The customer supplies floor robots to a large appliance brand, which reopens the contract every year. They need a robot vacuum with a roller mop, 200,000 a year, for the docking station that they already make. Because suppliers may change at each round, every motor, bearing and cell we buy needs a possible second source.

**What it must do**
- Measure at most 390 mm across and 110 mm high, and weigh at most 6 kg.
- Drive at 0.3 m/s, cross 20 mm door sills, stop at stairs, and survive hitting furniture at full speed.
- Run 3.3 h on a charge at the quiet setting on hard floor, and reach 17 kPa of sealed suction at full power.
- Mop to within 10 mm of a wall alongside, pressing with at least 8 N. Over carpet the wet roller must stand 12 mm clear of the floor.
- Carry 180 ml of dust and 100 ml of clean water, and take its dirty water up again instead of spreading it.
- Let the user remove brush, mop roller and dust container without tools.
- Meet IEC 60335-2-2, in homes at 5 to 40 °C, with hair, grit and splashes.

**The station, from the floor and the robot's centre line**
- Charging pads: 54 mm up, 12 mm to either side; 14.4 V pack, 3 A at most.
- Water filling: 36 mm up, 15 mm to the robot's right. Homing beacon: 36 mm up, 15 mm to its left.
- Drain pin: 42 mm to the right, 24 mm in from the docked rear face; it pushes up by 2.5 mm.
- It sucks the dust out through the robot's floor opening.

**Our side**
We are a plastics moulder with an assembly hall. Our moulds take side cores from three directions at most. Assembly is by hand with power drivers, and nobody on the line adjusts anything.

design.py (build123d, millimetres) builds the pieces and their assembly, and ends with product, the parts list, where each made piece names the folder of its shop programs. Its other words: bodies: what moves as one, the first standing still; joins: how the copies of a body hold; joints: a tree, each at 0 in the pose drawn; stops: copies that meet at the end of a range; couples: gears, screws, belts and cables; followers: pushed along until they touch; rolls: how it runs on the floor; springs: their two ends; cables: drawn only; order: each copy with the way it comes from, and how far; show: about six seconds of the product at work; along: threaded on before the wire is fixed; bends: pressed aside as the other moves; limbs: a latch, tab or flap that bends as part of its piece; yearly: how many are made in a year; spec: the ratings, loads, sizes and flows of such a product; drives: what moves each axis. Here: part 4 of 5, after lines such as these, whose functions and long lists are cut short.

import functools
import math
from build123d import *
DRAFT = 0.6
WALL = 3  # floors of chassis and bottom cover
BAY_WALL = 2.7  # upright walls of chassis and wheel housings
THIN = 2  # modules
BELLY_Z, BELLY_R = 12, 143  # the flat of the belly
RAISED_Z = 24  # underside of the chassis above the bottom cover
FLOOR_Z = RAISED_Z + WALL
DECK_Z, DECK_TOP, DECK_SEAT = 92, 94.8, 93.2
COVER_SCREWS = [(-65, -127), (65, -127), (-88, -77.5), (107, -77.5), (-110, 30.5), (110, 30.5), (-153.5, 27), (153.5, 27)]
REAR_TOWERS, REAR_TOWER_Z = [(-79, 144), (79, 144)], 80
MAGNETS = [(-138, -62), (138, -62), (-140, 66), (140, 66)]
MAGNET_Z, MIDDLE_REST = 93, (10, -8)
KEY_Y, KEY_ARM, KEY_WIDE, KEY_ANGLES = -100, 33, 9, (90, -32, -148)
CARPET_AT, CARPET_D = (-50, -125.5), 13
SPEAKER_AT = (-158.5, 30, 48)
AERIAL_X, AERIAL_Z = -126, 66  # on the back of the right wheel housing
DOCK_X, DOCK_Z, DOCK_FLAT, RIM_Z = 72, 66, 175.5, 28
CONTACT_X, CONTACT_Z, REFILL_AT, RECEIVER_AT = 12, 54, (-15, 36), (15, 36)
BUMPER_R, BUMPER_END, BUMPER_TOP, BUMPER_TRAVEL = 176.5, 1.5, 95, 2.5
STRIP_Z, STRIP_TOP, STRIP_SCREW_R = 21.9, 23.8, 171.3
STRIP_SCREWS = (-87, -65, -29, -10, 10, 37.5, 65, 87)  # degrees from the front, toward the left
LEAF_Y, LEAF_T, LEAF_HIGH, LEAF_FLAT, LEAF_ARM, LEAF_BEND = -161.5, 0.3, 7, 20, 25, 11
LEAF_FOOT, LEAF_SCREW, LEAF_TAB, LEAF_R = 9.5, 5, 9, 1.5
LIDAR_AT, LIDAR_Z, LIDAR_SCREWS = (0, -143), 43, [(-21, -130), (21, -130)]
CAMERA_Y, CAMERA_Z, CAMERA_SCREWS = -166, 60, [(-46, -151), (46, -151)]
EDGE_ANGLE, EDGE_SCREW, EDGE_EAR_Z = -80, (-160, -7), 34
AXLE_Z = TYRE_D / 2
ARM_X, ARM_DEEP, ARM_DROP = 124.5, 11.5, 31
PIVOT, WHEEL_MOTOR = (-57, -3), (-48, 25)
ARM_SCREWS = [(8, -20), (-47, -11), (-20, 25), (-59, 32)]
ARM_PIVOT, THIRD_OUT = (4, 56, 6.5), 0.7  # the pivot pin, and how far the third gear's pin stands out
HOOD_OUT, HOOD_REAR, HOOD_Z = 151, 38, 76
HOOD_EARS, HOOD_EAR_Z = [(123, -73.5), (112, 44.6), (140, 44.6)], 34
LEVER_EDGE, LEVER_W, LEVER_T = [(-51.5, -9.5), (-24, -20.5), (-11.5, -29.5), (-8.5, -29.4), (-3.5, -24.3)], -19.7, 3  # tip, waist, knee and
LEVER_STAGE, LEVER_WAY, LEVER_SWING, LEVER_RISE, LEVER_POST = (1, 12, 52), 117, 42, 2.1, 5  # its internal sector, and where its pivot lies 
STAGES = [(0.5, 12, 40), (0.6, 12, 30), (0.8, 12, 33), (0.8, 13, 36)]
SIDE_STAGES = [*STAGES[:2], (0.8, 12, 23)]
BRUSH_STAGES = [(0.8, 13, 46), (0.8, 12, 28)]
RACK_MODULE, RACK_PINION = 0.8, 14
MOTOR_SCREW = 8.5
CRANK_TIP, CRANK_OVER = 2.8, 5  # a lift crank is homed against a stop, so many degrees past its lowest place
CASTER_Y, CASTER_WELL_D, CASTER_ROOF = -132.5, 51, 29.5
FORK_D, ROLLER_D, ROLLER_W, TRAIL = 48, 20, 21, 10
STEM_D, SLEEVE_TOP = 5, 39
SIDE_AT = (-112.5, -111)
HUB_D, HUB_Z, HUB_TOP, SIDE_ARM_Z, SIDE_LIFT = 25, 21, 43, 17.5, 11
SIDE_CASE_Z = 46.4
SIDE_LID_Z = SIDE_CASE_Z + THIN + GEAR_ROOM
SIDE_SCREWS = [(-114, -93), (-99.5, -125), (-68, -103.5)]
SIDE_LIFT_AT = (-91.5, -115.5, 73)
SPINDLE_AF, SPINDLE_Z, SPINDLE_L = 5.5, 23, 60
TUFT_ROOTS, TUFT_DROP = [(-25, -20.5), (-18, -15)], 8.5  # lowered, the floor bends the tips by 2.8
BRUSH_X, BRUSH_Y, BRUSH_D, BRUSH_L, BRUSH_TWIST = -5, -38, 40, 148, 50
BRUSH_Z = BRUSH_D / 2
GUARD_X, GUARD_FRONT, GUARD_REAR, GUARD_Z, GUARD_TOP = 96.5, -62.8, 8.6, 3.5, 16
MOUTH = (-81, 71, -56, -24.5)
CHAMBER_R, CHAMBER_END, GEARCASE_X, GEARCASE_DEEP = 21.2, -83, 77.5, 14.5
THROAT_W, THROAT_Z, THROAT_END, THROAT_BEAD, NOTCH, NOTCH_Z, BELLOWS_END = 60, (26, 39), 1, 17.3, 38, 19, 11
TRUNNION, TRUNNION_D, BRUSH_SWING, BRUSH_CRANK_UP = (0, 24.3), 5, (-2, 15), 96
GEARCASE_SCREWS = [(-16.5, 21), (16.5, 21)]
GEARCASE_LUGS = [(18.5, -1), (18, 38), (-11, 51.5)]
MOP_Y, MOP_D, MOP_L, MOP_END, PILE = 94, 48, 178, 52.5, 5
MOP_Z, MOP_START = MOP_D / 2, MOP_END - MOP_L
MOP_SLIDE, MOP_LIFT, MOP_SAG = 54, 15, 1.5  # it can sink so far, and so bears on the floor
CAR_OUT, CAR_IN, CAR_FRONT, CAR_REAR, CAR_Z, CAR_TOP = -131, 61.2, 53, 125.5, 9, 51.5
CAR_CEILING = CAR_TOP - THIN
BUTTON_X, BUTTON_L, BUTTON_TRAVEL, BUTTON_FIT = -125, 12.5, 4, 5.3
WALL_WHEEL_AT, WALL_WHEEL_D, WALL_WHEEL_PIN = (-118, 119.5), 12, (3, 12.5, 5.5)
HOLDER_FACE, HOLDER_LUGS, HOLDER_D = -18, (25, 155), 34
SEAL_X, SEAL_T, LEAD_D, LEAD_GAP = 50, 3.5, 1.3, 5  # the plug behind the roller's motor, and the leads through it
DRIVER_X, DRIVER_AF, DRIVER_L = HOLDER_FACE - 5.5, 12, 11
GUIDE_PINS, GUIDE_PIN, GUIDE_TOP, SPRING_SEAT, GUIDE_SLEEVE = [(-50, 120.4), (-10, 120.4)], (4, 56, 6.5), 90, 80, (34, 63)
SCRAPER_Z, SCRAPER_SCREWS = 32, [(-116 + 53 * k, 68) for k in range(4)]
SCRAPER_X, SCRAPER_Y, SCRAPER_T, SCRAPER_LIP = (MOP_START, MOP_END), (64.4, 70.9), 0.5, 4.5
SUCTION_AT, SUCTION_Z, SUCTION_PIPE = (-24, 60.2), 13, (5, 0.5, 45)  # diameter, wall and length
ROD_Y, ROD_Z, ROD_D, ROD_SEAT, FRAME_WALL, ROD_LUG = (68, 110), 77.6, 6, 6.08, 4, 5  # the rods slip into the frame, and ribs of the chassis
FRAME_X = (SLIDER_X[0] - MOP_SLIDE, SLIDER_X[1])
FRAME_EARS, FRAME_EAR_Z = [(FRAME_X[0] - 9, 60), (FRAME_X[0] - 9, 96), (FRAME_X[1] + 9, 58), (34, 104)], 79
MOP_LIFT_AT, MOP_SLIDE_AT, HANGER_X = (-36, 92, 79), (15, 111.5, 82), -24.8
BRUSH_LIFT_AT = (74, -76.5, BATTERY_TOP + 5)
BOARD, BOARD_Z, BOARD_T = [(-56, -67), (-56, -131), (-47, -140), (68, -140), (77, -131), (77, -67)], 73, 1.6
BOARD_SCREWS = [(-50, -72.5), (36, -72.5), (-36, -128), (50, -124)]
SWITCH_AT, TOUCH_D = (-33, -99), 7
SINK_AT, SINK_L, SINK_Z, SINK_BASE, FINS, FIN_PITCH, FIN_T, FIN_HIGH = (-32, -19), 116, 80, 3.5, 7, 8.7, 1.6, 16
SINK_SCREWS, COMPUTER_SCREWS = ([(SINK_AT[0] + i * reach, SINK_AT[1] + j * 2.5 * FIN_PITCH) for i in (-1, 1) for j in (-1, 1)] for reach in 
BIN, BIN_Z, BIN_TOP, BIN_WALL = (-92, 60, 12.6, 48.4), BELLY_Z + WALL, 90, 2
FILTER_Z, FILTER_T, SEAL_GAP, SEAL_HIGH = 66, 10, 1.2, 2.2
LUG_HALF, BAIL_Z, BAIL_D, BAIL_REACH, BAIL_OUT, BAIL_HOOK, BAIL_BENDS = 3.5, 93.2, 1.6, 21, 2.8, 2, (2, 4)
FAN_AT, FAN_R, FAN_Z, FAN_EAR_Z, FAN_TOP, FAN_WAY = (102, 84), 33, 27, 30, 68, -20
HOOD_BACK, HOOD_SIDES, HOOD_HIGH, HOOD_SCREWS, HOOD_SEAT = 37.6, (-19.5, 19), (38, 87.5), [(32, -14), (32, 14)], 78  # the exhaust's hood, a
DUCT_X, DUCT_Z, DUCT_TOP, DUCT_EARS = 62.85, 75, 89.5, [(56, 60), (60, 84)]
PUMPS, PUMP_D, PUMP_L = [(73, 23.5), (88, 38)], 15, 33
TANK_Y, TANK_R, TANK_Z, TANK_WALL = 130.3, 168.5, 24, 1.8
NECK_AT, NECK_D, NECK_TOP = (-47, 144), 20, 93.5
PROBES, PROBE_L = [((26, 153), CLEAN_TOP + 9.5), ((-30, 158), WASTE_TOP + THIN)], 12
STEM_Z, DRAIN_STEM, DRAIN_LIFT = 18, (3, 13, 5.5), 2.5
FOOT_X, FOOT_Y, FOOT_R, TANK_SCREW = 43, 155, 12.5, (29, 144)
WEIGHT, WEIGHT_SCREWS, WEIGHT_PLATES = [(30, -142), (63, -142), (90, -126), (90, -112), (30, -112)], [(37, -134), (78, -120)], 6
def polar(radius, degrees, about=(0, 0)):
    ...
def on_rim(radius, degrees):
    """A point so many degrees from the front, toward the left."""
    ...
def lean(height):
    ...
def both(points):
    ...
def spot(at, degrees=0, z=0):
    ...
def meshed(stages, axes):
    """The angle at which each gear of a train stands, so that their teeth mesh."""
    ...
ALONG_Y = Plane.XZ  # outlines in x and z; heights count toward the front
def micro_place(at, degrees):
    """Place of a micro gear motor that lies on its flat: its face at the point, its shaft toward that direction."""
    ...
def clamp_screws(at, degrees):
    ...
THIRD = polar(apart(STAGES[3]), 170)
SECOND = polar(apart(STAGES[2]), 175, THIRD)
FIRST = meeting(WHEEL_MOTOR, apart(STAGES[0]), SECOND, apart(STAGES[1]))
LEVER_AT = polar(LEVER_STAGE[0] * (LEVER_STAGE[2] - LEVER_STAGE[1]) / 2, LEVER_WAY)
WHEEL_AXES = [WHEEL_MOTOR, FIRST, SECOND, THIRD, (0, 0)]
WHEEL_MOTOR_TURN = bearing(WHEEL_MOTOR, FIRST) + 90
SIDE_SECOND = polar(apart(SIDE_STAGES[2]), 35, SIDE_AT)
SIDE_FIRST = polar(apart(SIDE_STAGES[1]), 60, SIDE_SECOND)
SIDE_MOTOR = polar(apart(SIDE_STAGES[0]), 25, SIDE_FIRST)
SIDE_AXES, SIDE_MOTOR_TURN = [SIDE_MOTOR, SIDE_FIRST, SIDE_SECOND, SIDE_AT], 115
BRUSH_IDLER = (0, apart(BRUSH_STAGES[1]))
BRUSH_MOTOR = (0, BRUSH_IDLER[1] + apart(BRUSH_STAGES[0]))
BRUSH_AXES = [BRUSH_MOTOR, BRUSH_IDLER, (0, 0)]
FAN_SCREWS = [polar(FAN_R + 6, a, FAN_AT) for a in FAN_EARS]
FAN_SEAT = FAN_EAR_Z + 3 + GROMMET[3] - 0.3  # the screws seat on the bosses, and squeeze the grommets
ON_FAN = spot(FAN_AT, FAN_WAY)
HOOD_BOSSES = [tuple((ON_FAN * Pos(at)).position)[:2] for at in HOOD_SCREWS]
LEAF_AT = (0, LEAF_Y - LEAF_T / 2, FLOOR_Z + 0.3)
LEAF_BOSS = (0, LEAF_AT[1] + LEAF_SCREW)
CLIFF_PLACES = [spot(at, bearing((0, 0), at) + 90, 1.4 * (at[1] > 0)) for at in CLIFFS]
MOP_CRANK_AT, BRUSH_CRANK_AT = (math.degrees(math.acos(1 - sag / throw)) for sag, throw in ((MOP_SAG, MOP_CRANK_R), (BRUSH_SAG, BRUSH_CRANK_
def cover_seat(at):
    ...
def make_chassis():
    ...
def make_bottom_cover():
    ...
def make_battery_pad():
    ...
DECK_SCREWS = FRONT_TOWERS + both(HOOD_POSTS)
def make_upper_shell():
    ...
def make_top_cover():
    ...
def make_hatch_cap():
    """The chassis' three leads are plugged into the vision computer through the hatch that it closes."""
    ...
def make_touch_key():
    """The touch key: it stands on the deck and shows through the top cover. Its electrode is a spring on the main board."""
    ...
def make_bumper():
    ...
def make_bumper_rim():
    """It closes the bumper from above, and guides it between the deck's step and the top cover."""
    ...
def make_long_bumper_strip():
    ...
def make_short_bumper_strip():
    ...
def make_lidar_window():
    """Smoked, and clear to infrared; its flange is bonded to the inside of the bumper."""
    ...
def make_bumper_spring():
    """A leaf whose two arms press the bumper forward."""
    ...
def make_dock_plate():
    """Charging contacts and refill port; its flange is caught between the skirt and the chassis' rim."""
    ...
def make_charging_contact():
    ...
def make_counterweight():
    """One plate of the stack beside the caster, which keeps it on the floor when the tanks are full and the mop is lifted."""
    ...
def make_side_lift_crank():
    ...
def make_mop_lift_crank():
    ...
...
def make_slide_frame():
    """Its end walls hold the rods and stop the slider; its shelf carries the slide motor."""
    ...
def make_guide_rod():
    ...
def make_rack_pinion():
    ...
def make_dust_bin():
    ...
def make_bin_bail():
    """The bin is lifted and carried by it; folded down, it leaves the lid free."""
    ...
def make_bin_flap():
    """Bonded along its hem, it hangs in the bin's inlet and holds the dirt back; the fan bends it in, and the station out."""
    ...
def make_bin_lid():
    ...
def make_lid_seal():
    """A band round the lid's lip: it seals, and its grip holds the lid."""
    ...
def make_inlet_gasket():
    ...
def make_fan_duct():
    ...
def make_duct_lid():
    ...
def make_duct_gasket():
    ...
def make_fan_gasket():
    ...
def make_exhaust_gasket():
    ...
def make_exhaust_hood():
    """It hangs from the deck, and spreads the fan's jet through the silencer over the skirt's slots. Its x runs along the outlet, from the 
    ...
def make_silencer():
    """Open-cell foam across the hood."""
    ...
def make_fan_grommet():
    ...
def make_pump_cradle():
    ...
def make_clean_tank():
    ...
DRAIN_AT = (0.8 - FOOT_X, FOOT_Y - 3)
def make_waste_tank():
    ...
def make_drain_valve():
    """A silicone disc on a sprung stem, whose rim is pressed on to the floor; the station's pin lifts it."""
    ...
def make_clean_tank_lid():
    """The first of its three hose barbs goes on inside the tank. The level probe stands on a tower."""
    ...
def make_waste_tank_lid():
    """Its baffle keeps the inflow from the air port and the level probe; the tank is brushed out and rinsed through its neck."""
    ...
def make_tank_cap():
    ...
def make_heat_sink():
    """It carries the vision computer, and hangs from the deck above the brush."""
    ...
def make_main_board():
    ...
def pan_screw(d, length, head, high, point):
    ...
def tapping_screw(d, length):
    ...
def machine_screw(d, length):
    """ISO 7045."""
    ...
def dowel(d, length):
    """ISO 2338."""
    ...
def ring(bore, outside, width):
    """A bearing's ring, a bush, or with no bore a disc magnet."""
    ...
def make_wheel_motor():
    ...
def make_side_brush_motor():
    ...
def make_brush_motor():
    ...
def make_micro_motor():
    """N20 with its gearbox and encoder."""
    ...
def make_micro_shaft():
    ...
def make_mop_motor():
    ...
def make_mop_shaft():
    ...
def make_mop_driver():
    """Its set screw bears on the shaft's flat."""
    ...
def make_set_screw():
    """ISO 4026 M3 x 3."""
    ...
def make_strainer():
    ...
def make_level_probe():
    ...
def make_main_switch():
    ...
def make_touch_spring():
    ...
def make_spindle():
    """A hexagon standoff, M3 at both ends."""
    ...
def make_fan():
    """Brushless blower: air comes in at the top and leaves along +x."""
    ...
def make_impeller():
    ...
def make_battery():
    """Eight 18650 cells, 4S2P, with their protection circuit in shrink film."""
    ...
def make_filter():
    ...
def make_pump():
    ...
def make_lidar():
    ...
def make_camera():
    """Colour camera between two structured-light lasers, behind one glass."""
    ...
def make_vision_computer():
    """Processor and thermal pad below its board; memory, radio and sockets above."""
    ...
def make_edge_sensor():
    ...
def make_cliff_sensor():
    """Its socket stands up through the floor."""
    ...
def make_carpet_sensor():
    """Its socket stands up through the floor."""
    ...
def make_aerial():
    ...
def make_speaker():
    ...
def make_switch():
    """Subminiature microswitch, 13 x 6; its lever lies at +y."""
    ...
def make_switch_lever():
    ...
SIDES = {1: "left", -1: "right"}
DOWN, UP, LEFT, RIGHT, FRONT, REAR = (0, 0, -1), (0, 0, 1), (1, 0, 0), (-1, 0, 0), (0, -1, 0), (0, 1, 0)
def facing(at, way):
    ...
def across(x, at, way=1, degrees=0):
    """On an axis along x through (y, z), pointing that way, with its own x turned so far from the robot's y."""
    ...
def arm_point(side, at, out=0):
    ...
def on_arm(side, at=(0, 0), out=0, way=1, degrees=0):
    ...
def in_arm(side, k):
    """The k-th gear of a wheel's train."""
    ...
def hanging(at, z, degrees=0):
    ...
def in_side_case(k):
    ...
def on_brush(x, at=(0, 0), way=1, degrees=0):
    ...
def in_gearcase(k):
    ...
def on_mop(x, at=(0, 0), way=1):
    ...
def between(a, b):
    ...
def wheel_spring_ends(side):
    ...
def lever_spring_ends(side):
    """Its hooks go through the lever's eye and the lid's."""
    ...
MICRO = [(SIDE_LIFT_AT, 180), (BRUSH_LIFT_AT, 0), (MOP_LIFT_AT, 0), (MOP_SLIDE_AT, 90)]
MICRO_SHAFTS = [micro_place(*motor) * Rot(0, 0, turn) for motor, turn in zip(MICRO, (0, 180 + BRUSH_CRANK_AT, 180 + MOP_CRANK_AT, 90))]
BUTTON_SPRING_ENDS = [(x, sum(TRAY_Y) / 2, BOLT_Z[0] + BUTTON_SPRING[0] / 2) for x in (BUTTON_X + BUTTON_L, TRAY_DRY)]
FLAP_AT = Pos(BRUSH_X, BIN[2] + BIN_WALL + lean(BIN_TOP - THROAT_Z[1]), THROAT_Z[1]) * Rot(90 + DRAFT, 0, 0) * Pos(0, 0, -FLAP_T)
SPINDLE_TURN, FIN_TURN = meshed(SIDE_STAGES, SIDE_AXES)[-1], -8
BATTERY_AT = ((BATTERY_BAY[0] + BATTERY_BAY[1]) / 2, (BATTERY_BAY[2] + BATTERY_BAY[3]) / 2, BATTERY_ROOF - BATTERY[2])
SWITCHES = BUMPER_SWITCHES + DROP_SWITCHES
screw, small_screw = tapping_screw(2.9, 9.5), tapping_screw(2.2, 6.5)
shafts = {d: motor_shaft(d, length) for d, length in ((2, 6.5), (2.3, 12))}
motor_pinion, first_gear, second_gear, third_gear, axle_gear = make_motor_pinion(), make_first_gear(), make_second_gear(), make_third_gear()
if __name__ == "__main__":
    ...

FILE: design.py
    wheel_motor, axle, wheel, tyre, lever_grip, wheel_spring, lever_spring = make_wheel_motor(), make_axle(), make_wheel(), make_tyre(), make_lever_grip(), make_wheel_spring(), make_lever_spring()
    micro_motor, micro_shaft, motor_clamp, switch, switch_lever = make_micro_motor(), make_micro_shaft(), make_motor_clamp(), make_switch(), make_switch_lever()
    brush_fin, bristle_row, guard_felt, guard_pad, cliff_sensor = make_brush_fin(), make_bristle_row(), make_guard_felt(), make_guard_pad(), make_cliff_sensor()
    guide_rod, mop_spring, wall_wheel, pump, pump_cradle, contact, weight = make_guide_rod(), make_mop_spring(), make_wall_wheel(), make_pump(), make_pump_cradle(), make_charging_contact(), make_counterweight()
    guide_pin, arm_pivot, lever_pinion, grommet, probe = make_guide_pin(), make_arm_pivot(), make_lever_pinion(), make_fan_grommet(), make_level_probe()
    washer_screw = pan_screw(2.2, 6.5, 7, 1.2, 1.8)
    axle_turn, brush_turn = meshed(STAGES, WHEEL_AXES)[-1], meshed(BRUSH_STAGES, BRUSH_AXES)[-1]
    assembly = Compound(children=[
        Pos() * make_chassis(),  # Chassis-1
        Pos() * make_bottom_cover(),  # Bottom cover-1
        *[hanging(at, cover_seat(at)) * screw for at in COVER_SCREWS],  # Cover screw
        Pos() * make_upper_shell(),  # Upper shell-1
        *[hanging(at, REAR_TOWER_Z) * screw for at in REAR_TOWERS],  # Shell screw
        *[Pos(*at, DECK_SEAT) * screw for at in DECK_SCREWS],  # Deck screw
        Pos() * make_top_cover(),  # Top cover-1
        Pos() * make_hatch_cap(),  # Hatch cap-1
        *[Pos(*at, MAGNET_Z - 3) * ring(0, 6, 3) for at in MAGNETS],  # Deck magnet
        *[Pos(*at, MAGNET_Z + 0.05) * ring(0, 6, 3) for at in MAGNETS],  # Cover magnet
        Pos() * make_touch_key(),  # Touch key-1
        Pos() * make_dock_plate(),  # Dock plate-1
        *[Pos(x, DOCK_FLAT, CONTACT_Z) * contact for x in (-CONTACT_X, CONTACT_X)],  # Charging contact
        *[Pos(0, 0, FLOOR_Z + 3 * k) * weight for k in range(WEIGHT_PLATES)],  # Counterweight
        *[Pos(*at, FLOOR_Z + 3 * WEIGHT_PLATES) * tapping_screw(2.9, 25) for at in WEIGHT_SCREWS],  # Weight screw
        Pos() * make_bumper(),  # Bumper-1
        Pos(0, 0, BUMPER_TOP - THIN) * make_bumper_rim(),  # Bumper rim-1
        Pos() * make_long_bumper_strip(),  # Long bumper strip-1
        Pos() * make_short_bumper_strip(),  # Short bumper strip-1
        *[hanging(on_rim(STRIP_SCREW_R, a), STRIP_Z) * small_screw for a in STRIP_SCREWS],  # Strip screw
        Pos() * make_lidar_window(),  # Lidar window-1
        Pos(LEAF_AT) * make_bumper_spring(),  # Bumper spring-1
        Pos(*LEAF_BOSS, LEAF_AT[2] + LEAF_FOOT + LEAF_T) * small_screw,  # Leaf screw-1
        *[place * switch for place in SWITCHES],  # Microswitch
        *[place * switch_lever for place in SWITCHES],  # Switch lever

        Pos() * make_left_wheel_housing(),  # Left wheel housing-1
        Pos() * make_right_wheel_housing(),  # Right wheel housing-1
        *[Pos(side * x, y, HOOD_EAR_Z + 2.5) * screw for side in SIDES for x, y in HOOD_EARS],  # Housing screw
        across(ARM_X, (0, AXLE_Z)) * make_left_wheel_arm(),  # Left wheel arm-1
        across(-ARM_X, (0, AXLE_Z)) * make_right_wheel_arm(),  # Right wheel arm-1
        across(ARM_X, (0, AXLE_Z)) * make_left_arm_lid(),  # Left arm lid-1
        across(-ARM_X, (0, AXLE_Z)) * make_right_arm_lid(),  # Right arm lid-1
        *[on_arm(side, at, -ARM_DEEP - THIN, -1) * small_screw for side in SIDES for at in ARM_SCREWS],  # Arm screw
        *[on_arm(side, PIVOT, HOOD_OUT + BAY_WALL - ARM_X) * arm_pivot for side in SIDES],  # Arm pivot
        *[on_arm(side, WHEEL_MOTOR, 0, -1, WHEEL_MOTOR_TURN) * wheel_motor for side in SIDES],  # Wheel motor
        *[on_arm(side, WHEEL_MOTOR, 0, -1) * shafts[2] for side in SIDES],  # Wheel motor shaft
        *[on_arm(side, at, -THIN, -1) * machine_screw(2.5, 5) for side in SIDES for at in MOTOR_SCREWS],  # Wheel motor screw
        *[place * motor_pinion for place in (in_arm(1, 0), in_arm(-1, 0), in_side_case(0))],  # Motor pinion
        *[place * first_gear for place in (in_arm(1, 1), in_arm(-1, 1), in_side_case(1))],  # First gear
        *[place * second_gear for place in (in_arm(1, 2), in_arm(-1, 2), in_side_case(2))],  # Second gear
        *[in_arm(side, 3) * third_gear for side in SIDES],  # Third gear
        *[in_arm(side, 4) * axle_gear for side in SIDES],  # Axle gear
        *[place * dowel(2, 18) for place in (*(on_arm(side, at, 0, -1) for side in SIDES for at in (FIRST, SECOND)), *(Pos(*at, SIDE_CASE_Z) for at in (SIDE_FIRST, SIDE_SECOND)))],  # Gear pin
        *[on_arm(side, THIRD, THIRD_OUT, -1) * dowel(3, 18) for side in SIDES],  # Third gear pin
        *[on_arm(side, degrees=axle_turn) * axle for side in SIDES],  # Axle
        *[on_arm(side, out=out) * ring(8.3, 13, 5) for side in SIDES for out in (-1.5, 6.5)],  # Wheel bearing
        *[on_arm(side, out=out) * ring(6, 8.2, 5) for side in SIDES for out in (-1.5, 6.5)],  # Wheel bearing inner ring
        *[on_arm(side) * wheel for side in SIDES],  # Wheel
        *[on_arm(side, degrees=-90) * tyre for side in SIDES],  # Tyre
        *[in_arm(side, 4) * lever_pinion for side in SIDES],  # Lever pinion
        *[across(side * (ARM_X + LEVER_W), (0, AXLE_Z)) * make_climbing_lever() for side in SIDES],  # Climbing lever
        *[across(side * (ARM_X + LEVER_W), (0, AXLE_Z)) * lever_grip for side in SIDES],  # Lever grip
        *[on_arm(side, LEVER_AT, LEVER_W - LEVER_T / 2 - 0.3, -1) * washer_screw for side in SIDES],  # Lever screw
        *[between(*lever_spring_ends(side)) * lever_spring for side in SIDES],  # Lever spring
        *[between(*wheel_spring_ends(side)) * wheel_spring for side in SIDES],  # Wheel spring

        Pos(0, CASTER_Y) * make_caster_fork(),  # Caster fork-1
        Pos(0, CASTER_Y, SLEEVE_TOP + 0.2) * make_caster_stem(),  # Caster stem-1
        across(0, (CASTER_Y + TRAIL, ROLLER_D / 2)) * make_caster_roller(),  # Caster roller-1
        across(-16, (CASTER_Y + TRAIL, ROLLER_D / 2)) * dowel(3, 32),  # Caster axle-1

        Pos() * make_side_gear_case(),  # Side gear case-1
        Pos() * make_side_gear_lid(),  # Side gear lid-1
        *[Pos(*at, SIDE_LID_Z + THIN) * tapping_screw(2.9, 25) for at in SIDE_SCREWS],  # Side gearbox screw
        hanging(SIDE_MOTOR, SIDE_LID_Z + THIN, SIDE_MOTOR_TURN) * make_side_brush_motor(),  # Side brush motor-1
        hanging(SIDE_MOTOR, SIDE_LID_Z + THIN) * shafts[2],  # Side motor shaft-1
        *[hanging(at, SIDE_LID_Z) * machine_screw(2.5, 5) for at in SIDE_MOTOR_SCREWS],  # Side motor screw
        in_side_case(3) * make_spindle_gear(),  # Spindle gear-1
        spot(SIDE_AT, SPINDLE_TURN, SPINDLE_Z) * make_spindle(),  # Spindle-1
        spot(SIDE_AT, SPINDLE_TURN) * make_spindle_collar(),  # Spindle collar-1
        Pos(*SIDE_AT, SPINDLE_Z + SPINDLE_L + THIN) * machine_screw(3, 8),  # Collar screw-1
        spot(SIDE_AT, SPINDLE_TURN) * make_side_brush_sleeve(),  # Side brush sleeve-1
        spot(SIDE_AT) * make_side_brush(),  # Side brush-1
        hanging(SIDE_AT, SIDE_ARM_Z + 0.5) * machine_screw(3, 10),  # Side brush screw-1
        spot(SIDE_AT) * Pos(*TUFT_ROOTS[0], SIDE_ARM_Z) * make_long_tuft(),  # Long tuft-1
        spot(SIDE_AT) * Pos(*TUFT_ROOTS[1], SIDE_ARM_Z) * make_short_tuft(),  # Short tuft-1

        *[micro_place(*motor) * micro_motor for motor in MICRO[:3]],  # Lift motor
        *[place * micro_shaft for place in MICRO_SHAFTS[:3]],  # Lift motor shaft
        micro_place(*MICRO[3]) * micro_motor,  # Slide motor-1
        MICRO_SHAFTS[3] * micro_shaft,  # Slide motor shaft-1
        MICRO_SHAFTS[0] * make_side_lift_crank(),  # Side lift crank-1
        MICRO_SHAFTS[1] * make_brush_lift_crank(),  # Brush lift crank-1
        MICRO_SHAFTS[2] * make_mop_lift_crank(),  # Mop lift crank-1
        MICRO_SHAFTS[3] * make_rack_pinion(),  # Rack pinion-1
        *[spot(polar(-15, way, at), way + 90, at[2] + 5) * motor_clamp for at, way in MICRO],  # Motor clamp
        *[Pos(*p, at[2] + 6.8) * small_screw for at, way in MICRO for p in clamp_screws(at, way)],  # Clamp screw

        Pos() * make_brush_housing(),  # Brush housing-1
        Pos() * make_brush_guard(),  # Brush guard-1
        *[Pos(x, BRUSH_Y, GUARD_Z - 1.5) * guard_felt for x in (BRUSH_X - 86.5, BRUSH_X + 86.5)],  # Guard felt
        *[Pos(BRUSH_X + x, -5, GUARD_Z - 1.5) * guard_pad for x in (-70, 0, 70)],  # Guard pad
        Pos(0, MOUTH[3], GUARD_Z - 2) * make_guard_lip(),  # Guard lip-1
        Pos() * make_bellows(),  # Bellows-1
        on_brush(BRUSH_X, degrees=FIN_TURN) * make_brush_core(),  # Brush core-1
        *[on_brush(BRUSH_X, degrees=FIN_TURN + 120 * k) * brush_fin for k in range(3)],  # Brush fin
        *[on_brush(BRUSH_X, degrees=FIN_TURN + 62 + 120 * k) * bristle_row for k in range(3)],  # Bristle row
        on_brush(BRUSH_X - BRUSH_L / 2) * make_brush_tube(),  # Brush tube-1
        on_brush(BRUSH_X + BRUSH_L / 2, degrees=brush_turn) * make_brush_drive_cap(),  # Brush drive cap-1
        on_brush(BRUSH_X - BRUSH_L / 2, way=-1) * make_brush_idle_cap(),  # Brush idle cap-1
        on_brush(IDLE_X, way=-1) * ring(5.7, IDLE_D, 4),  # Idle bearing-1
        on_brush(IDLE_X, way=-1) * ring(4, 5.6, 4),  # Idle bearing inner ring-1
        on_brush(GEARCASE_X) * make_brush_gear_case(),  # Brush gear case-1
        on_brush(GEARCASE_X) * make_brush_gear_lid(),  # Brush gear lid-1
        *[on_brush(GEARCASE_X + THIN, at) * small_screw for at in GEARCASE_SCREWS],  # Gear case screw
        *[on_brush(GEARCASE_X + GEARCASE_DEEP + THIN, at) * small_screw for at in GEARCASE_LUGS],  # Gear lid screw
        on_brush(GEARCASE_X, BRUSH_MOTOR) * make_brush_motor(),  # Brush motor-1
        on_brush(GEARCASE_X, BRUSH_MOTOR) * shafts[2.3],  # Brush motor shaft-1
        *[on_brush(GEARCASE_X + THIN, (y, BRUSH_MOTOR[1])) * machine_screw(2.5, 5) for y in (-8, 8)],  # Brush motor screw
        in_gearcase(0) * make_brush_pinion(),  # Brush pinion-1
        in_gearcase(1) * make_brush_idler(),  # Brush idler-1
        in_gearcase(2) * make_brush_drive_gear(),  # Brush drive gear-1
        on_brush(GEARCASE_X, BRUSH_IDLER) * dowel(3, 16),  # Idler pin-1
        on_brush(GEARCASE_X - 3.5) * ring(10.7, 16, 5),  # Brush bearing-1
        on_brush(GEARCASE_X - 3.5) * ring(8, 10.6, 5),  # Brush bearing inner ring-1

        Pos() * make_slide_frame(),  # Slide frame-1
        *[Pos(*at, FRAME_EAR_Z + 2.5) * screw for at in FRAME_EARS],  # Frame screw
        *[across(FRAME_X[0] - FRAME_WALL, (y, ROD_Z)) * guide_rod for y in ROD_Y],  # Guide rod
        Pos() * make_mop_slider(),  # Mop slider-1
        *[Pos(*at, GUIDE_TOP) * guide_pin for at in GUIDE_PINS],  # Guide pin
        *[Pos(*at, CAR_TOP) * mop_spring for at in GUIDE_PINS],  # Mop spring
        Pos() * make_mop_carriage(),  # Mop carriage-1
        Pos() * make_nozzle_bar(),  # Nozzle bar-1
        Pos() * make_scraper(),  # Scraper-1
        *[hanging(at, SCRAPER_Z - SCRAPER_T) * small_screw for at in SCRAPER_SCREWS],  # Scraper screw
        Pos() * make_mop_tray(),  # Mop tray-1
        Pos() * make_tray_gutter(),  # Tray gutter-1
        Pos(*SUCTION_AT, SUCTION_Z) * make_suction_pipe(),  # Suction pipe-1
        Pos(*SUCTION_AT, SUCTION_Z) * make_strainer(),  # Strainer-1
        Pos() * make_release_button(),  # Release button-1
        between(*BUTTON_SPRING_ENDS) * make_button_spring(),  # Button spring-1
        on_mop(0) * make_mop_end_cap(),  # Mop end cap-1
        on_mop(CAR_OUT) * make_cap_disc(),  # Cap disc-1
        on_mop(CAR_OUT + 5.2) * ring(4, 8, 4),  # Idle bush-1
        *[Pos(*WALL_WHEEL_AT, CAR_CEILING - THIN - 4.15 * k) * wall_wheel for k in (1, 2)],  # Wall wheel
        hanging(WALL_WHEEL_AT, CAR_TOP - WALL_WHEEL_PIN[1]) * make_wall_wheel_pin(),  # Wall wheel pin-1
        on_mop(0) * make_mop_motor_holder(),  # Mop motor holder-1
        *[across(CAR_IN - 0.22, at) * small_screw for at in HOLDER_SCREWS],  # Holder screw
        on_mop(HOLDER_FACE, way=-1) * make_mop_motor(),  # Mop motor-1
        on_mop(HOLDER_FACE, way=-1) * make_mop_shaft(),  # Mop motor shaft-1
        *[on_mop(HOLDER_FACE - 2.5, polar(11, a), -1) * machine_screw(3, 6) for a in (45, 225)],  # Mop motor screw
        on_mop(SEAL_X) * make_motor_seal(),  # Motor seal-1
        on_mop(DRIVER_X, way=-1) * make_mop_driver(),  # Mop driver-1
        facing((DRIVER_X - DRIVER_L / 2, MOP_Y, MOP_Z - 5.5), DOWN) * make_set_screw(),  # Driver screw-1
        on_mop(MOP_START) * make_mop_tube(),  # Mop tube-1
        on_mop(MOP_START) * Rot(0, 0, 90) * make_mop_pile(),  # Mop pile-1
        on_mop(DRIVER_X - DRIVER_L - THIN - 0.8, way=-1) * make_mop_drive_hub(),  # Mop drive hub-1
        on_mop(MOP_START) * make_mop_idle_hub(),  # Mop idle hub-1

        Pos() * make_dust_bin(),  # Dust bin-1
        Pos() * make_bin_lid(),  # Bin lid-1
        Pos(0, 0, BAIL_Z) * make_bin_bail(),  # Bin bail-1
        FLAP_AT * make_bin_flap(),  # Bin flap-1
        Pos(0, 0, FILTER_Z) * make_filter(),  # Filter-1
        Pos(0, 0, BIN_TOP - SEAL_HIGH) * make_lid_seal(),  # Lid seal-1
        Pos(0, BELLOWS_END + 3) * ALONG_Y.location * make_inlet_gasket(),  # Inlet gasket-1
        ON_FAN * make_fan(),  # Fan-1
        spot(FAN_AT) * make_impeller(),  # Fan impeller-1
        *[Pos(*at, FAN_EAR_Z) * grommet for at in FAN_SCREWS],  # Fan grommet
        *[Pos(*at, FAN_SEAT) * washer_screw for at in FAN_SCREWS],  # Fan screw
        Pos() * make_fan_duct(),  # Fan duct-1
        Pos() * make_duct_lid(),  # Duct lid-1
        *[Pos(*at, FRAME_EAR_Z + 2.5) * screw for at in DUCT_EARS],  # Duct screw
        across(DUCT_X - 4, (0, 0)) * make_duct_gasket(),  # Duct gasket-1
        Pos(*FAN_AT, FAN_TOP) * make_fan_gasket(),  # Fan gasket-1
        ON_FAN * across(FAN_R + 2.5, (0, 56)) * make_exhaust_gasket(),  # Exhaust gasket-1
        ON_FAN * make_exhaust_hood(),  # Exhaust hood-1
        ON_FAN * spot((53.5, -2), 41, sum(HOOD_HIGH) / 2) * across(0, (0, 0)) * make_silencer(),  # Silencer-1
        *[hanging(at, HOOD_SEAT) * screw for at in HOOD_BOSSES],  # Hood screw
        Pos() * make_clean_tank(),  # Clean tank-1
        Pos() * make_clean_tank_lid(),  # Clean tank lid-1
        Pos() * make_waste_tank(),  # Waste tank-1
        Pos() * make_waste_tank_lid(),  # Waste tank lid-1
        Pos(*NECK_AT, NECK_TOP) * make_tank_cap(),  # Tank cap-1
        *[Pos(*at, z) * probe for at, z in PROBES],  # Level probe
        Pos(*DRAIN_AT, TANK_Z + TANK_WALL) * make_drain_valve(),  # Drain valve-1
        hanging(DRAIN_AT, STEM_Z) * make_drain_stem(),  # Drain stem-1
        Pos(*DRAIN_AT, STEM_Z) * make_drain_spring(),  # Drain spring-1
        *[hanging(at, TANK_Z - 3) * screw for at in both([TANK_SCREW])],  # Tank screw
        *[Pos(*at, BIN_Z) * pump_cradle for at in PUMPS],  # Pump cradle
        Pos(*PUMPS[0], BIN_Z + THIN) * pump,  # Water pump-1
        Pos(*PUMPS[1], BIN_Z + THIN) * pump,  # Air pump-1

        Pos(BATTERY_AT) * make_battery(),  # Battery-1
        Pos(*BATTERY_AT[:2], BELLY_Z + WALL) * make_battery_pad(),  # Battery pad-1
        Pos(0, 0, BOARD_Z) * make_main_board(),  # Main board-1
        Pos(*SWITCH_AT, BOARD_Z + BOARD_T) * make_main_switch(),  # Main switch-1
        Pos(0, KEY_Y, BOARD_Z + BOARD_T) * make_touch_spring(),  # Touch spring-1
        *[Pos(*at, BOARD_Z + BOARD_T) * screw for at in BOARD_SCREWS],  # Board screw
        Pos(*SINK_AT, SINK_Z) * make_heat_sink(),  # Heat sink-1
        *[hanging(at, SINK_Z - SINK_BASE) * screw for at in SINK_SCREWS],  # Heat sink screw
        Pos(*SINK_AT, SINK_Z) * make_vision_computer(),  # Vision computer-1
        *[Pos(*at, SINK_Z + 3.2) * machine_screw(3, 8) for at in COMPUTER_SCREWS],  # Computer screw
        facing((RECEIVER_AT[0], DOCK_FLAT, RECEIVER_AT[1]), FRONT) * ring(0, 6, 4.5),  # Dock receiver-1
        Pos(*LIDAR_AT, LIDAR_Z) * make_lidar(),  # Lidar-1
        *[Pos(*at, LIDAR_Z + THIN) * screw for at in LIDAR_SCREWS],  # Lidar screw
        Pos() * make_camera(),  # Camera-1
        *[hanging(at, CAMERA_Z + 20) * screw for at in CAMERA_SCREWS],  # Camera screw
        Pos() * make_edge_sensor(),  # Edge sensor-1
        Pos(*EDGE_SCREW, EDGE_EAR_Z + THIN) * screw,  # Edge sensor screw-1
        *[place * cliff_sensor for place in CLIFF_PLACES],  # Cliff sensor
        Pos(*CARPET_AT, RAISED_Z) * make_carpet_sensor(),  # Carpet sensor-1

        Pos(AERIAL_X, HOOD_REAR + BAY_WALL - lean(AERIAL_Z - FLOOR_Z), AERIAL_Z) * Rot(DRAFT - 90, 0, 0) * make_aerial(),  # Aerial-1
        Pos(SPEAKER_AT) * Rot(0, DRAFT - 90, 0) * make_speaker(),  # Speaker-1
    ])


# ======== the product
def made(material, finish, *names, **more):
    return {name: {"folder": name.lower().replace(" ", "_"), "material": material, "finish": finish, **more} for name in names}


def bought(what, *names, **more):
    return {name: {"bought": what, **more} for name in names}


def unit(what, fixed, moving, grams, finish="zinc steel", **more):
    return {**bought(what, fixed, material="steel", finish=finish, grams=grams[0], **more), **bought(what, moving, material="steel", finish="steel", grams=grams[1])}


def tapped(d, pitch, depth, *places):
    return [{"male": False, "d": d, "pitch": pitch, "from": [x, y, 0], "to": [x, y, -depth]} for x, y in places]


def copies(name, first, last=None):
    return [f"{name}-{k}" for k in range(first, (last or first) + 1)]


def one(*names):
    return [f"{name}-1" for name in names]


def hinge(name, on, at, axis, **more):
    return {"name": name, "type": "hinge", "on": on, "moves": name, "at": list(at), "axis": list(axis), **more}


def slide(name, on, at, axis, stroke, **more):
    return {"name": name, "type": "slide", "on": on, "moves": name, "at": list(at), "axis": list(axis), "range": [0, stroke], **more}


def train(joints, gears, stages):
    """Couples of a gear train from the motor to the output, which leads."""
    return [{"follows": joints[k], "drive": joints[k + 1], "ratio": -large / small, "between": [gears[k], gears[k + 1]]} for k, (_, small, large) in reversed(list(enumerate(stages)))]


def put(names, way=None, travel=30, **more):
    return {"put": [names] if isinstance(names, str) else names, **({"from": list(way), "travel": travel} if way else {}), **more}


def group(name, *steps):
    return {"group": name, "steps": list(steps)}


BLACK, CHARCOAL, BLUE, WHITE = "#1b1c1e plastic", "#2c2e31 plastic", "#2a7fe8 plastic", "white plastic"
PIECES = {
    **made("PC-ABS", CHARCOAL, "Chassis", "Bottom cover", "Upper shell", "Bumper", "Bumper rim", "Long bumper strip", "Short bumper strip", "Dock plate", "Brush guard", "Mop tray", "Tray gutter", "Mop end cap"),
    **made("ABS", CHARCOAL, "Clean tank", "Clean tank lid", "Waste tank", "Waste tank lid"), **made("ABS", BLACK, "Fan duct", "Duct lid", "Exhaust hood"),
    **made("PBT-GF30", BLACK, "Left wheel housing", "Right wheel housing", "Wheel", "Side gear case", "Side gear lid", "Brush housing", "Brush gear case", "Brush gear lid", "Slide frame", "Motor clamp"),
    **made("PBT-GF30", CHARCOAL, "Mop carriage", "Nozzle bar", "Mop motor holder", "Mop drive hub"),
    **made("PC-ABS", "#6b6361 paint", "Top cover"), **made("ABS", "#d8dadc paint", "Touch key"), **made("ABS", BLUE, "Side brush sleeve", "Release button"),
    **made("PC", "#0c0c0e plastic", "Lidar window"), **made("PC", "clear", "Dust bin", "Bin lid"),
    **made("PA6-GF30", CHARCOAL, "Left wheel arm", "Right wheel arm", "Left arm lid", "Right arm lid"), **made("PA6", CHARCOAL, "Caster fork", "Caster roller"),
    **made("zinc", "#2c2e31 paint", "Climbing lever"), **made("zinc", "zinc", "Lever pinion"), **made("PP", BLUE, "Side brush"),
    **made("acetal (POM)", WHITE, "Motor pinion", "Second gear", "Axle gear", "Brush pinion", "Brush drive gear", "Spindle collar", "Side lift crank", "Brush lift crank", "Mop lift crank"),
    **made("acetal (POM)", BLACK, "Mop slider"), **made("PA6", BLACK, "Brush drive cap", "Brush idle cap"),
    **made("PA6", WHITE, "First gear", "Third gear", "Spindle gear", "Brush idler", "Rack pinion", "Mop idle hub"),
    **made("TPU", BLUE, "Brush core", "Lever grip", "Wall wheel"), **made("TPU", BLACK, "Brush fin"), **made("TPE", "#c9cbd0 rubber", "Tyre"),
    **made("silicone", "black rubber", "Pump cradle", "Drain valve", "Lid seal", "Motor seal", "Tank cap", "Hatch cap", "Fan grommet"), **made("rubber EPDM", "black rubber", "Bellows", "Guard lip", "Bin flap"),
    **made("foam", "black foam", "Inlet gasket", "Duct gasket", "Fan gasket", "Exhaust gasket", "Silencer", "Battery pad"), **made("felt", "#17181a felt", "Guard felt", "Guard pad"), **made("felt", "#cfd1d6 felt", "Mop pile"),
    **made("aluminium 6063-T6", "aluminium", "Mop tube"),
    **made("aluminium 6063-T6", "aluminium", "Heat sink", threads=tapped(3, 0.5, SINK_BASE, *((x - SINK_AT[0], y - SINK_AT[1]) for x, y in COMPUTER_SCREWS))), **made("aluminium 5052-H32", "aluminium", "Cap disc"),
    **made("stainless steel 304", "stainless steel", "Brush tube", "Guide rod", "Scraper", "Axle", "Arm pivot", "Caster stem", "Guide pin", "Wall wheel pin", "Wheel spring", "Mop spring", "Lever spring", "Button spring",
           "Suction pipe", "Drain stem", "Drain spring", "Bin bail"),
    **made("stainless spring steel 301", "stainless steel", "Bumper spring", flexible=True), **made("phosphor bronze", "nickel", "Charging contact"),
    **made("galvanised steel DX51D", "zinc steel", "Counterweight"), **made("FR4", "green", "Main board"),
    **bought("TAPPING 2.9x9.5", "Cover screw", "Shell screw", "Deck screw", "Housing screw", "Frame screw", "Hood screw", "Duct screw", "Tank screw", "Board screw", "Heat sink screw", "Lidar screw", "Camera screw", "Edge sensor screw", finish="blackened steel"),
    **bought("TAPPING 2.2x6.5", "Strip screw", "Leaf screw", "Arm screw", "Clamp screw", "Gear case screw", "Gear lid screw", "Scraper screw", "Holder screw", finish="blackened steel"),
    **bought("TAPPING 2.9x25", "Side gearbox screw", "Weight screw"),
    **bought("washer-head thread-forming screw 2.2 x 6.5", "Lever screw", "Fan screw", material="steel", finish="blackened steel", threads=[{"male": True, "d": 2.2, "pitch": -1, "from": [0, 0, 0], "to": [0, 0, -6.5]}]),
    # machine screws go in with a locking patch
    **bought("ISO7045 M2.5x5", "Wheel motor screw", "Side motor screw", "Brush motor screw"), **bought("ISO7045 M3x6", "Mop motor screw"), **bought("ISO7045 M3x8", "Collar screw", "Computer screw"), **bought("ISO7045 M3x10", "Side brush screw"),
    **bought("ISO4026 M3x3", "Driver screw", material="stainless steel 304", finish="stainless steel"),
    **bought("hexagon wheel coupling 12 AF x 11, bore 6, tapped M3", "Mop driver", material="brass", finish="nickel", threads=[{"male": False, "d": 3, "pitch": 0.5, "from": [0, DRIVER_AF / 2, DRIVER_L / 2], "to": [0, 2.5, DRIVER_L / 2]}]),
    **bought("ISO2338 2x18", "Gear pin"), **bought("ISO2338 3x18", "Third gear pin"), **bought("ISO2338 3x16", "Idler pin"), **bought("grooved pin ISO 8740 3 x 32", "Caster axle", material="stainless steel 304", finish="stainless steel"),
    **bought("MAGNET 6x3", "Deck magnet", "Cover magnet"),
    **bought("BEARING 686", "Wheel bearing", "Wheel bearing inner ring"), **bought("BEARING 688", "Brush bearing", "Brush bearing inner ring"), **bought("BEARING 684", "Idle bearing", "Idle bearing inner ring"),
    **bought("sintered bronze bush 4 x 8 x 4", "Idle bush", material="sintered bronze", finish="bronze"),
    **bought("hexagon standoff M3 x 60, female at both ends", "Spindle", material="brass", finish="nickel", threads=[{"male": False, "d": 3, "pitch": 0.5, "from": [0, 0, a], "to": [0, 0, b]} for a, b in ((0, 8), (SPINDLE_L, SPINDLE_L - 8))]),
    **unit("brushed DC motor 520, 12 V, 7500 rpm, 0.008 N m, with magnetic encoder and suppression capacitors", "Wheel motor", "Wheel motor shaft", (67, 0.2), threads=tapped(2.5, 0.45, 3.5, (-MOTOR_SCREW, 0), (MOTOR_SCREW, 0))),
    **unit("brushed DC motor 500, 12 V, 3600 rpm, 0.004 N m, with suppression capacitors", "Side brush motor", "Side motor shaft", (49, 0.2), threads=tapped(2.5, 0.45, 3.5, (-MOTOR_SCREW, 0), (MOTOR_SCREW, 0))),
    **unit("small brushed DC motor 385, 12 V, 9500 rpm, with suppression capacitors", "Brush motor", "Brush motor shaft", (75, 0.5), threads=tapped(2.5, 0.45, 3.5, (-8, 0), (8, 0))),
    **unit("planetary gear motor 28 mm, 12 V, 220 rpm, 0.3 N m, with lip seal", "Mop motor", "Mop motor shaft", (155, 5), threads=tapped(3, 0.5, 5, *(polar(11, 45 + 90 * k) for k in range(4)))),
    **unit("micro metal gear motor N20, 12 V, 20 rpm, 0.15 N m, two-channel encoder with socket", "Lift motor", "Lift motor shaft", (12, 0.7)),
    **unit("micro metal gear motor N20, 12 V, 60 rpm, 0.05 N m, two-channel encoder with socket", "Slide motor", "Slide motor shaft", (12, 0.7)),
    **unit("brushless fan motor with impeller, scroll and driver, 14.4 V 100 W, 19.5 kPa, 18 l/s", "Fan", "Fan impeller", (190, 22), BLACK),
    **bought("subminiature microswitch with lever, 13 x 6, 3 A", "Microswitch", material="PBT", finish=BLACK, grams=0.5),
    **bought("subminiature microswitch with lever, 13 x 6, 3 A", "Switch lever", material="stainless steel 301", finish="stainless steel", grams=0.1, flexible=True),
    **bought("lithium-ion battery 14.4 V 6.4 Ah, 4S2P 18650, with protection circuit, thermistor and 5-pole socket", "Battery", material="lithium cells", finish="#2b62b8 plastic", grams=450),
    **bought("dToF lidar scanner module, 5 V", "Lidar", material="PC", finish=BLACK, grams=45),
    **bought("camera module with structured-light lasers, 5 V", "Camera", material="PC", finish="#0c0c0e plastic", grams=42),
    **bought("vision computer module, 5 V 4 W, with memory, 2.4 GHz Wi-Fi, audio amplifier and thermal pad", "Vision computer", material="FR4", finish="green", grams=24),
    **bought("self-adhesive 2.4 GHz Wi-Fi antenna with U.FL lead", "Aerial", material="FR4", finish=BLACK, grams=1),
    **bought("infrared docking receiver 38 kHz, 3.3 V", "Dock receiver", material="PC", finish="#0c0c0e plastic", grams=0.3),
    **bought("3D edge sensor module, 5 V, with 4-pole socket", "Edge sensor", material="PC", finish="#0c0c0e plastic", grams=12),
    **bought("infrared cliff sensor, 3.3 V, with 3-pole socket", "Cliff sensor", material="PC", finish="#5c5e62 plastic", grams=1.5),
    **bought("ultrasonic carpet sensor 300 kHz, with 3-pole socket", "Carpet sensor", material="aluminium", finish="black paint", grams=2),
    **bought("voice prompt speaker with mylar cone, 28 mm, 8 ohm, 1 W", "Speaker", material="steel", finish="black paint", grams=6),
    **bought("diaphragm water pump 12 V 1.5 W, with check valves", "Water pump", material="PP", finish=WHITE, grams=22),
    **bought("diaphragm air pump 12 V 1.5 W, with check valves", "Air pump", material="PP", finish=WHITE, grams=22),
    **bought("water level probe with two stainless electrodes, 3.3 V", "Level probe", material="ABS", finish=WHITE, grams=1),
    **bought("strainer cap for 5 mm tube, 0.5 mm mesh", "Strainer", material="stainless steel 304", finish="stainless steel", grams=0.2),
    **bought("latching push switch PVA2, two poles, 32 V 0.1 A, with cap", "Main switch", material="PBT", finish="#c0281e plastic", grams=1.5),
    **bought("tinned touch key spring 7 x 0.4, 25 long", "Touch spring", material="phosphor bronze", finish="nickel", grams=0.3, flexible=True),
    **bought("washable pleated filter, E11, with foam edge and pull tab", "Filter", material="PET fleece", finish=WHITE, grams=16),
    **bought("tufted strip of nylon bristles", "Bristle row", material="PA6", finish="#b9bbc0 plastic"),
    **bought("bundle of nylon bristles, 65 long", "Long tuft", material="PA6", finish="#4a4b4e plastic"), **bought("bundle of nylon bristles, 48 long", "Short tuft", material="PA6", finish="#4a4b4e plastic"),
}

BODIES = {
    "chassis": one("Chassis"),
    "bumper": one("Bumper", "Bumper rim", "Long bumper strip", "Short bumper strip", "Lidar window") + copies("Strip screw", 1, 8),
    "caster swivel": one("Caster fork", "Caster stem", "Caster axle"), "caster roller": one("Caster roller"),
    "side brush motor": ["Side motor shaft-1", "Motor pinion-3"], "side first gear": ["First gear-3"], "side second gear": ["Second gear-3"], "side brush": one("Spindle gear"),
    "side brush lift": one("Spindle", "Spindle collar", "Collar screw", "Side brush sleeve", "Side brush", "Side brush screw", "Long tuft", "Short tuft"),
    "side lift crank": ["Lift motor shaft-1", "Side lift crank-1"], "brush lift crank": ["Lift motor shaft-2", "Brush lift crank-1"], "mop lift crank": ["Lift motor shaft-3", "Mop lift crank-1"],
    "brush lift": one("Brush housing", "Brush guard", "Guard lip", "Idle bearing", "Brush gear case", "Brush gear lid", "Brush motor", "Idler pin", "Brush bearing") + copies("Guard felt", 1, 2)
    + copies("Guard pad", 1, 3) + copies("Gear case screw", 1, 2) + copies("Gear lid screw", 1, 3) + copies("Brush motor screw", 1, 2),
    "brush motor": one("Brush motor shaft", "Brush pinion"), "brush idler": one("Brush idler"),
    "main brush": one("Brush core", "Brush tube", "Brush drive cap", "Brush idle cap", "Brush drive gear", "Brush bearing inner ring", "Idle bearing inner ring") + copies("Brush fin", 1, 3) + copies("Bristle row", 1, 3),
    "mop slide": ["Mop slider-1", "Lift motor-3", "Motor clamp-3"] + copies("Clamp screw", 5, 6) + copies("Guide pin", 1, 2), "slide pinion": one("Slide motor shaft", "Rack pinion"),
    "mop lift": one("Mop carriage", "Nozzle bar", "Scraper", "Mop tray", "Tray gutter", "Suction pipe", "Strainer", "Mop end cap", "Cap disc", "Idle bush", "Wall wheel pin", "Mop motor holder", "Mop motor", "Motor seal")
    + copies("Scraper screw", 1, 4) + copies("Holder screw", 1, 2) + copies("Mop motor screw", 1, 2),
    "mop roller": one("Mop tube", "Mop pile", "Mop drive hub", "Mop idle hub", "Mop motor shaft", "Mop driver", "Driver screw"), "release button": one("Release button"), "drain valve": one("Drain valve", "Drain stem"),
    "upper wall wheel": ["Wall wheel-1"], "lower wall wheel": ["Wall wheel-2"], "fan": one("Fan impeller"),
}

HOMES = {"side lift crank": 180 + CRANK_OVER, "brush lift crank": -round(BRUSH_CRANK_AT) - CRANK_OVER, "mop lift crank": -round(MOP_CRANK_AT) - CRANK_OVER}

JOINTS = [
    slide("bumper", "chassis", (0, -BUMPER_R, STRIP_Z), REAR, BUMPER_TRAVEL),
    hinge("caster swivel", "chassis", (0, CASTER_Y, CASTER_ROOF), UP), hinge("caster roller", "caster swivel", (0, CASTER_Y + TRAIL, ROLLER_D / 2), LEFT),
    *(hinge(name, "chassis", (*at, SIDE_LID_Z - 4), UP) for name, at in zip(("side brush motor", "side first gear", "side second gear", "side brush"), SIDE_AXES)),
    slide("side brush lift", "side brush", (*SIDE_AT, SIDE_LID_Z), DOWN, SIDE_LIFT), hinge("side lift crank", "chassis", SIDE_LIFT_AT, RIGHT, range=[0, HOMES["side lift crank"]]),
    hinge("brush lift", "chassis", (0, *TRUNNION), RIGHT, range=list(BRUSH_SWING), lifted=True), hinge("brush lift crank", "chassis", BRUSH_LIFT_AT, LEFT, range=[HOMES["brush lift crank"], BRUSH_CRANK_UP], lifted=True),
    *(hinge(name, "brush lift", (GEARCASE_X, BRUSH_Y + y, BRUSH_Z + z), LEFT) for name, (y, z) in zip(("brush motor", "brush idler", "main brush"), BRUSH_AXES)),
    slide("mop slide", "chassis", (0, ROD_Y[0], ROD_Z), RIGHT, MOP_SLIDE), hinge("slide pinion", "chassis", MOP_SLIDE_AT, REAR),
    slide("mop lift", "mop slide", (*GUIDE_PINS[0], CAR_TOP), UP, MOP_LIFT, range=[-MOP_SAG, MOP_LIFT], lifted=True),
    hinge("mop lift crank", "mop slide", MOP_LIFT_AT, LEFT, range=[HOMES["mop lift crank"], 180 - round(MOP_CRANK_AT)], lifted=True),
    hinge("mop roller", "mop lift", (HOLDER_FACE, MOP_Y, MOP_Z), LEFT), slide("release button", "mop lift", (BUTTON_X, 62, BOLT_Z[0]), LEFT, BUTTON_TRAVEL),
    *(hinge(name, "mop lift", (*WALL_WHEEL_AT, 44), UP) for name in ("upper wall wheel", "lower wall wheel")), hinge("fan", "chassis", (*FAN_AT, 50), UP),
    slide("drain valve", "chassis", (*DRAIN_AT, TANK_Z), UP, DRAIN_LIFT),
]

COUPLES = [
    *train(["side brush motor", "side first gear", "side second gear", "side brush"], ["Motor pinion-3", "First gear-3", "Second gear-3", "Spindle gear-1"], SIDE_STAGES),
    *train(["brush motor", "brush idler", "main brush"], one("Brush pinion", "Brush idler", "Brush drive gear"), BRUSH_STAGES),
    {"follows": "slide pinion", "drive": "mop slide", "ratio": math.degrees(2 / (RACK_MODULE * RACK_PINION)), "between": one("Rack pinion", "Mop slider")},
]

STOPS = [
    *({"joint": "bumper", "at": at, "between": one("Long bumper strip", "Chassis")} for at in (0, BUMPER_TRAVEL)),
    *({"joint": "mop slide", "at": at, "between": one("Mop slider", "Slide frame")} for at in (0, MOP_SLIDE)),
    *({"joint": "release button", "at": at, "between": one("Release button", stop)} for at, stop in ((0, "Mop tray"), (BUTTON_TRAVEL, "Tray gutter"))),
    *({"joint": "drain valve", "at": at, "between": one(part, "Waste tank")} for at, part in ((0, "Drain valve"), (DRAIN_LIFT, "Drain stem"))),
    *({"joint": crank, "at": at, "between": one(crank.capitalize(), stop)} for (crank, at), stop in zip(HOMES.items(), ("Side gear lid", "Chassis", "Mop slider"))),
]

SPRINGS = [
    {"copy": "Button spring-1", "from": ["release button", BUTTON_SPRING_ENDS[0]], "to": ["mop lift", BUTTON_SPRING_ENDS[1]]},
    {"copy": "Drain spring-1", "from": ["drain valve", (*DRAIN_AT, STEM_Z)], "to": ["chassis", (*DRAIN_AT, TANK_Z)]},
    *({"copy": f"Mop spring-{k}", "from": ["mop lift", (*at, CAR_TOP)], "to": ["mop slide", (*at, SPRING_SEAT)]} for k, at in enumerate(GUIDE_PINS, 1)),
]

JOINS = [
    *([f"{magnet}-{k}", host, "glue"] for magnet, host in (("Deck magnet", "Upper shell-1"), ("Cover magnet", "Top cover-1")) for k in range(1, 5)),
    *([f"Cover magnet-{k}", f"Deck magnet-{k}", "magnet"] for k in range(1, 5)),
    *([f"Charging contact-{k}", "Dock plate-1", "press"] for k in (1, 2)),  # their legs are then bent over behind the plate
    *([f"Microswitch-{k}", "Chassis-1", "press"] for k in (1, 2)),  # all four switches' pegs are then heat-staked
    *([f"Gear pin-{k}", "Side gear case-1", "press"] for k in (5, 6)), ["Motor pinion-3", "Side motor shaft-1", "press"],
    *([f"Guide pin-{k}", "Mop slider-1", "press"] for k in (1, 2)),
    *([f"Lift motor shaft-{k}", f"{crank} lift crank-1", "press"] for k, crank in enumerate(("Side", "Brush", "Mop"), 1)),
    *([f"Brush fin-{k}", "Brush core-1", "weld"] for k in (1, 2, 3)), *([f"Bristle row-{k}", "Brush core-1", "glue"] for k in (1, 2, 3)),
    *([copy, "Brush guard-1", "glue"] for copy in copies("Guard felt", 1, 2) + copies("Guard pad", 1, 3) + ["Guard lip-1"]),
    *([f"Pump cradle-{k}", host, "press"] for k, pump in ((1, "Water pump-1"), (2, "Air pump-1")) for host in ("Chassis-1", pump)), *([copy, "Chassis-1", "glue"] for copy in copies("Cliff sensor", 1, 5)),
    *([f"Level probe-{k}", f"{tank} tank lid-1", "glue"] for k, tank in enumerate(("Clean", "Waste"), 1)),
    *([*one(a, b), how] for how, pairs in {
        "press": [("Caster stem", "Caster fork"), ("Caster axle", "Caster fork"), ("Side brush sleeve", "Spindle"), ("Slide motor shaft", "Rack pinion"), ("Brush core", "Brush tube"),
                  ("Brush pinion", "Brush motor shaft"), ("Idler pin", "Brush gear case"), ("Brush bearing", "Brush gear case"), ("Brush bearing inner ring", "Brush drive gear"),
                  ("Idle bearing inner ring", "Brush idle cap"), ("Idle bush", "Mop end cap"), ("Strainer", "Suction pipe"), ("Motor seal", "Mop motor holder"),
                  ("Drain valve", "Drain stem"), ("Tank cap", "Waste tank lid"), ("Hatch cap", "Upper shell"), ("Wall wheel pin", "Mop carriage"), ("Lid seal", "Bin lid"), ("Lid seal", "Dust bin"), ("Long tuft", "Side brush"), ("Short tuft", "Side brush")],  # the tufts' roots are melted in
        "glue": [("Lidar window", "Bumper"), ("Cap disc", "Mop end cap"), ("Mop pile", "Mop tube"), ("Inlet gasket", "Bellows"), ("Duct gasket", "Fan duct"), ("Fan gasket", "Fan"), ("Exhaust gasket", "Fan"),
                 ("Bellows", "Chassis"), ("Carpet sensor", "Chassis"), ("Speaker", "Chassis"), ("Aerial", "Right wheel housing"), ("Dock receiver", "Dock plate"), ("Bin flap", "Dust bin"), ("Silencer", "Exhaust hood"), ("Battery pad", "Bottom cover"), ("Suction pipe", "Mop carriage"),
                 ("Touch key", "Upper shell"), ("Brush drive cap", "Brush tube"), ("Brush idle cap", "Brush tube"), ("Mop drive hub", "Mop tube"), ("Mop idle hub", "Mop tube")],
        "weld": [("Nozzle bar", "Mop carriage"), ("Duct lid", "Fan duct"), ("Clean tank lid", "Clean tank"), ("Waste tank lid", "Waste tank"), ("Bumper rim", "Bumper"), ("Tray gutter", "Mop tray")],  # ultrasonically; the energy directors are left off
        "snap": [("Brush guard", "Brush housing"), ("Mop end cap", "Mop carriage"), ("Mop tray", "Mop carriage")],  # the tray's other end is held by the button's bolt
        "solder": [("Main switch", "Main board"), ("Touch spring", "Main board")], "linked": [("Bin bail", "Dust bin")], "rests": [("Dust bin", "Chassis")]}.items() for a, b in pairs),
]

DRIVES = [
    {"joint": "side brush", "by": one("Side brush motor", "Side motor shaft"), "rated": 0.05, "peak": 0.18, "speed": 1200},
    {"joint": "main brush", "by": one("Brush motor", "Brush motor shaft"), "rated": 0.06, "peak": 0.16, "speed": 6000},
    {"joint": "mop roller", "by": one("Mop motor", "Mop motor shaft"), "rated": 0.3, "peak": 0.6, "speed": 1200},
    {"joint": "mop slide", "by": one("Slide motor", "Slide motor shaft"), "rated": 8.5, "peak": 25, "speed": 35},
    *({"joint": f"{crank} lift crank", "by": [f"Lift motor-{k}", f"Lift motor shaft-{k}"], "rated": 0.15, "peak": 0.4, "speed": 120} for k, crank in enumerate(("side", "brush", "mop"), 1)),
    {"joint": "fan", "by": one("Fan", "Fan impeller"), "rated": 0.016, "peak": 0.025, "speed": 270000},
]

WHEEL_MODULES = []
for k, (side, hand) in enumerate(SIDES.items(), 1):
    arm, lever, gears = f"{hand} arm", f"{hand} lever", [f"{hand} {name}" for name in ("motor", "first gear", "second gear", "third gear", "wheel")]
    case, lid, housing, claw = *one(*(f"{hand.capitalize()} {name}" for name in ("wheel arm", "arm lid", "wheel housing"))), f"Climbing lever-{k}"
    of = lambda name, each=1: copies(name, each * (k - 1) + 1, each * k)
    cogs = [f"{name}-{k}" for name in ("Motor pinion", "First gear", "Second gear", "Third gear", "Axle gear")]
    outer, inner, pins = of("Wheel bearing", 2), of("Wheel bearing inner ring", 2), of("Gear pin", 2) + of("Third gear pin")
    inboard, outboard = (-side, 0, 0), (side, 0, 0)
    BODIES |= {arm: [case, lid, *of("Arm screw", 4), *of("Wheel motor"), *of("Wheel motor screw", 2), *pins, *outer, *of("Lever screw")], lever: [claw, *of("Lever grip")],
               gears[0]: [*of("Wheel motor shaft"), cogs[0]], gears[1]: [cogs[1]], gears[2]: [cogs[2]], gears[3]: [cogs[3]], gears[4]: [*of("Wheel"), *of("Tyre"), *of("Axle"), *of("Lever pinion"), cogs[4], *inner]}
    JOINTS += [hinge(arm, "chassis", arm_point(side, PIVOT), RIGHT, range=[0, ARM_DROP], lifted=True),
               hinge(lever, arm, arm_point(side, LEVER_AT, LEVER_W), UP, type="turn-slide", about=list(LEFT), range={"slide": [0, LEVER_RISE], "turn": [0, LEVER_SWING]}, lifted=True),
               *(hinge(name, arm, arm_point(side, at), LEFT) for name, at in zip(gears, WHEEL_AXES))]
    COUPLES += train(gears, cogs, STAGES)
    STOPS += [*({"joint": arm, "at": at, "between": [case, housing]} for at in (0, ARM_DROP)), *({"joint": f"{lever}.{way}", "at": at, "between": [claw, lid]} for way, end in (("slide", LEVER_RISE), ("turn", LEVER_SWING)) for at in (0, end))]
    SPRINGS += [{"copy": f"Wheel spring-{k}", "from": [arm, wheel_spring_ends(side)[0]], "to": ["chassis", wheel_spring_ends(side)[1]]},
                {"copy": f"Lever spring-{k}", "from": [lever, lever_spring_ends(side)[0]], "to": [arm, lever_spring_ends(side)[1]]}]
    JOINS += [*([copy, case, "press"] for copy in pins + outer), [f"Arm pivot-{k}", housing, "press"], [f"Microswitch-{k + 2}", housing, "press"], [cogs[0], f"Wheel motor shaft-{k}", "press"],
              *([copy, f"Axle-{k}", "press"] for copy in inner + of("Wheel")), [f"Tyre-{k}", f"Wheel-{k}", "press"], [f"Lever grip-{k}", claw, "overmould"]]
    DRIVES.append({"joint": gears[4], "by": [f"Wheel motor-{k}", f"Wheel motor shaft-{k}"], "rated": 0.38, "peak": 1, "speed": 500})
    WHEEL_MODULES += [
        group(f"{hand} wheel", put(of("Wheel")), put(of("Tyre"), outboard)), group(lever, put(claw), put(of("Lever grip"), in_place="poured")),
        # the axle is pressed into the inboard bearing against a tube in the empty outboard seat; the outboard bearing is then pressed by both rings, with the arm and the axle's head on the anvil
        group(f"{hand} wheel module", put(case), put([outer[0], inner[0]], inboard), put(cogs[4], inboard), put(of("Axle"), inboard, 40), put([outer[1], inner[1]], outboard),
              put(of("Wheel motor") + of("Wheel motor shaft"), outboard), put(of("Wheel motor screw", 2), inboard), put(pins, inboard), *(put(cog, inboard) for cog in cogs[:4]),
              put(of("Lever pinion"), inboard), put(lid, inboard), put(of("Arm screw", 4), inboard), put(f"@{lever}", inboard), put(of("Lever screw"), inboard), put(of("Lever spring"), inboard), put(f"@{hand} wheel", outboard),
              put(housing, UP, 70), put(of("Arm pivot"), outboard, 60), put([f"Microswitch-{k + 2}", f"Switch lever-{k + 2}"], UP), put(of("Wheel spring"), UP)),
        put(f"@{hand} wheel module", UP, 100), put(of("Housing screw", 3), UP, 60)]


def micro_drive(k, motor, shaft, output, way, **more):
    """Steps that fit a micro gear motor with what its shaft carries."""
    return [group(output.lower(), put([motor, shaft]), put(f"{output}-1", way, 15)), put(f"@{output.lower()}", **(more or {"way": UP})),
            put(f"Motor clamp-{k}", UP), put(copies("Clamp screw", 2 * k - 1, 2 * k), UP)]


ORDER = [
    put("Chassis-1"), put("Cliff sensor-5", UP), put(copies("Cliff sensor", 1, 4) + ["Carpet sensor-1"], DOWN), put("Bumper spring-1", UP), put("Leaf screw-1", UP), *(put([f"Microswitch-{k}", f"Switch lever-{k}"], UP) for k in (1, 2)),
    *(put(copy, UP, 70) for copy in copies("Counterweight", 1, WEIGHT_PLATES)), put(copies("Weight screw", 1, 2), UP, 40),
    group("caster", put("Caster fork-1"), put("Caster roller-1", DOWN), put("Caster axle-1", LEFT, 45)), put("@caster", DOWN), put("Caster stem-1", UP),
    # main brush
    *micro_drive(2, "Lift motor-2", "Lift motor shaft-2", "Brush lift crank", LEFT),
    group("brush gear case", put("Brush gear case-1"), put(one("Brush bearing", "Brush bearing inner ring"), LEFT), put(one("Brush motor", "Brush motor shaft"), RIGHT), put(copies("Brush motor screw", 1, 2), LEFT),
          put("Brush pinion-1", LEFT), put("Idler pin-1", LEFT)),
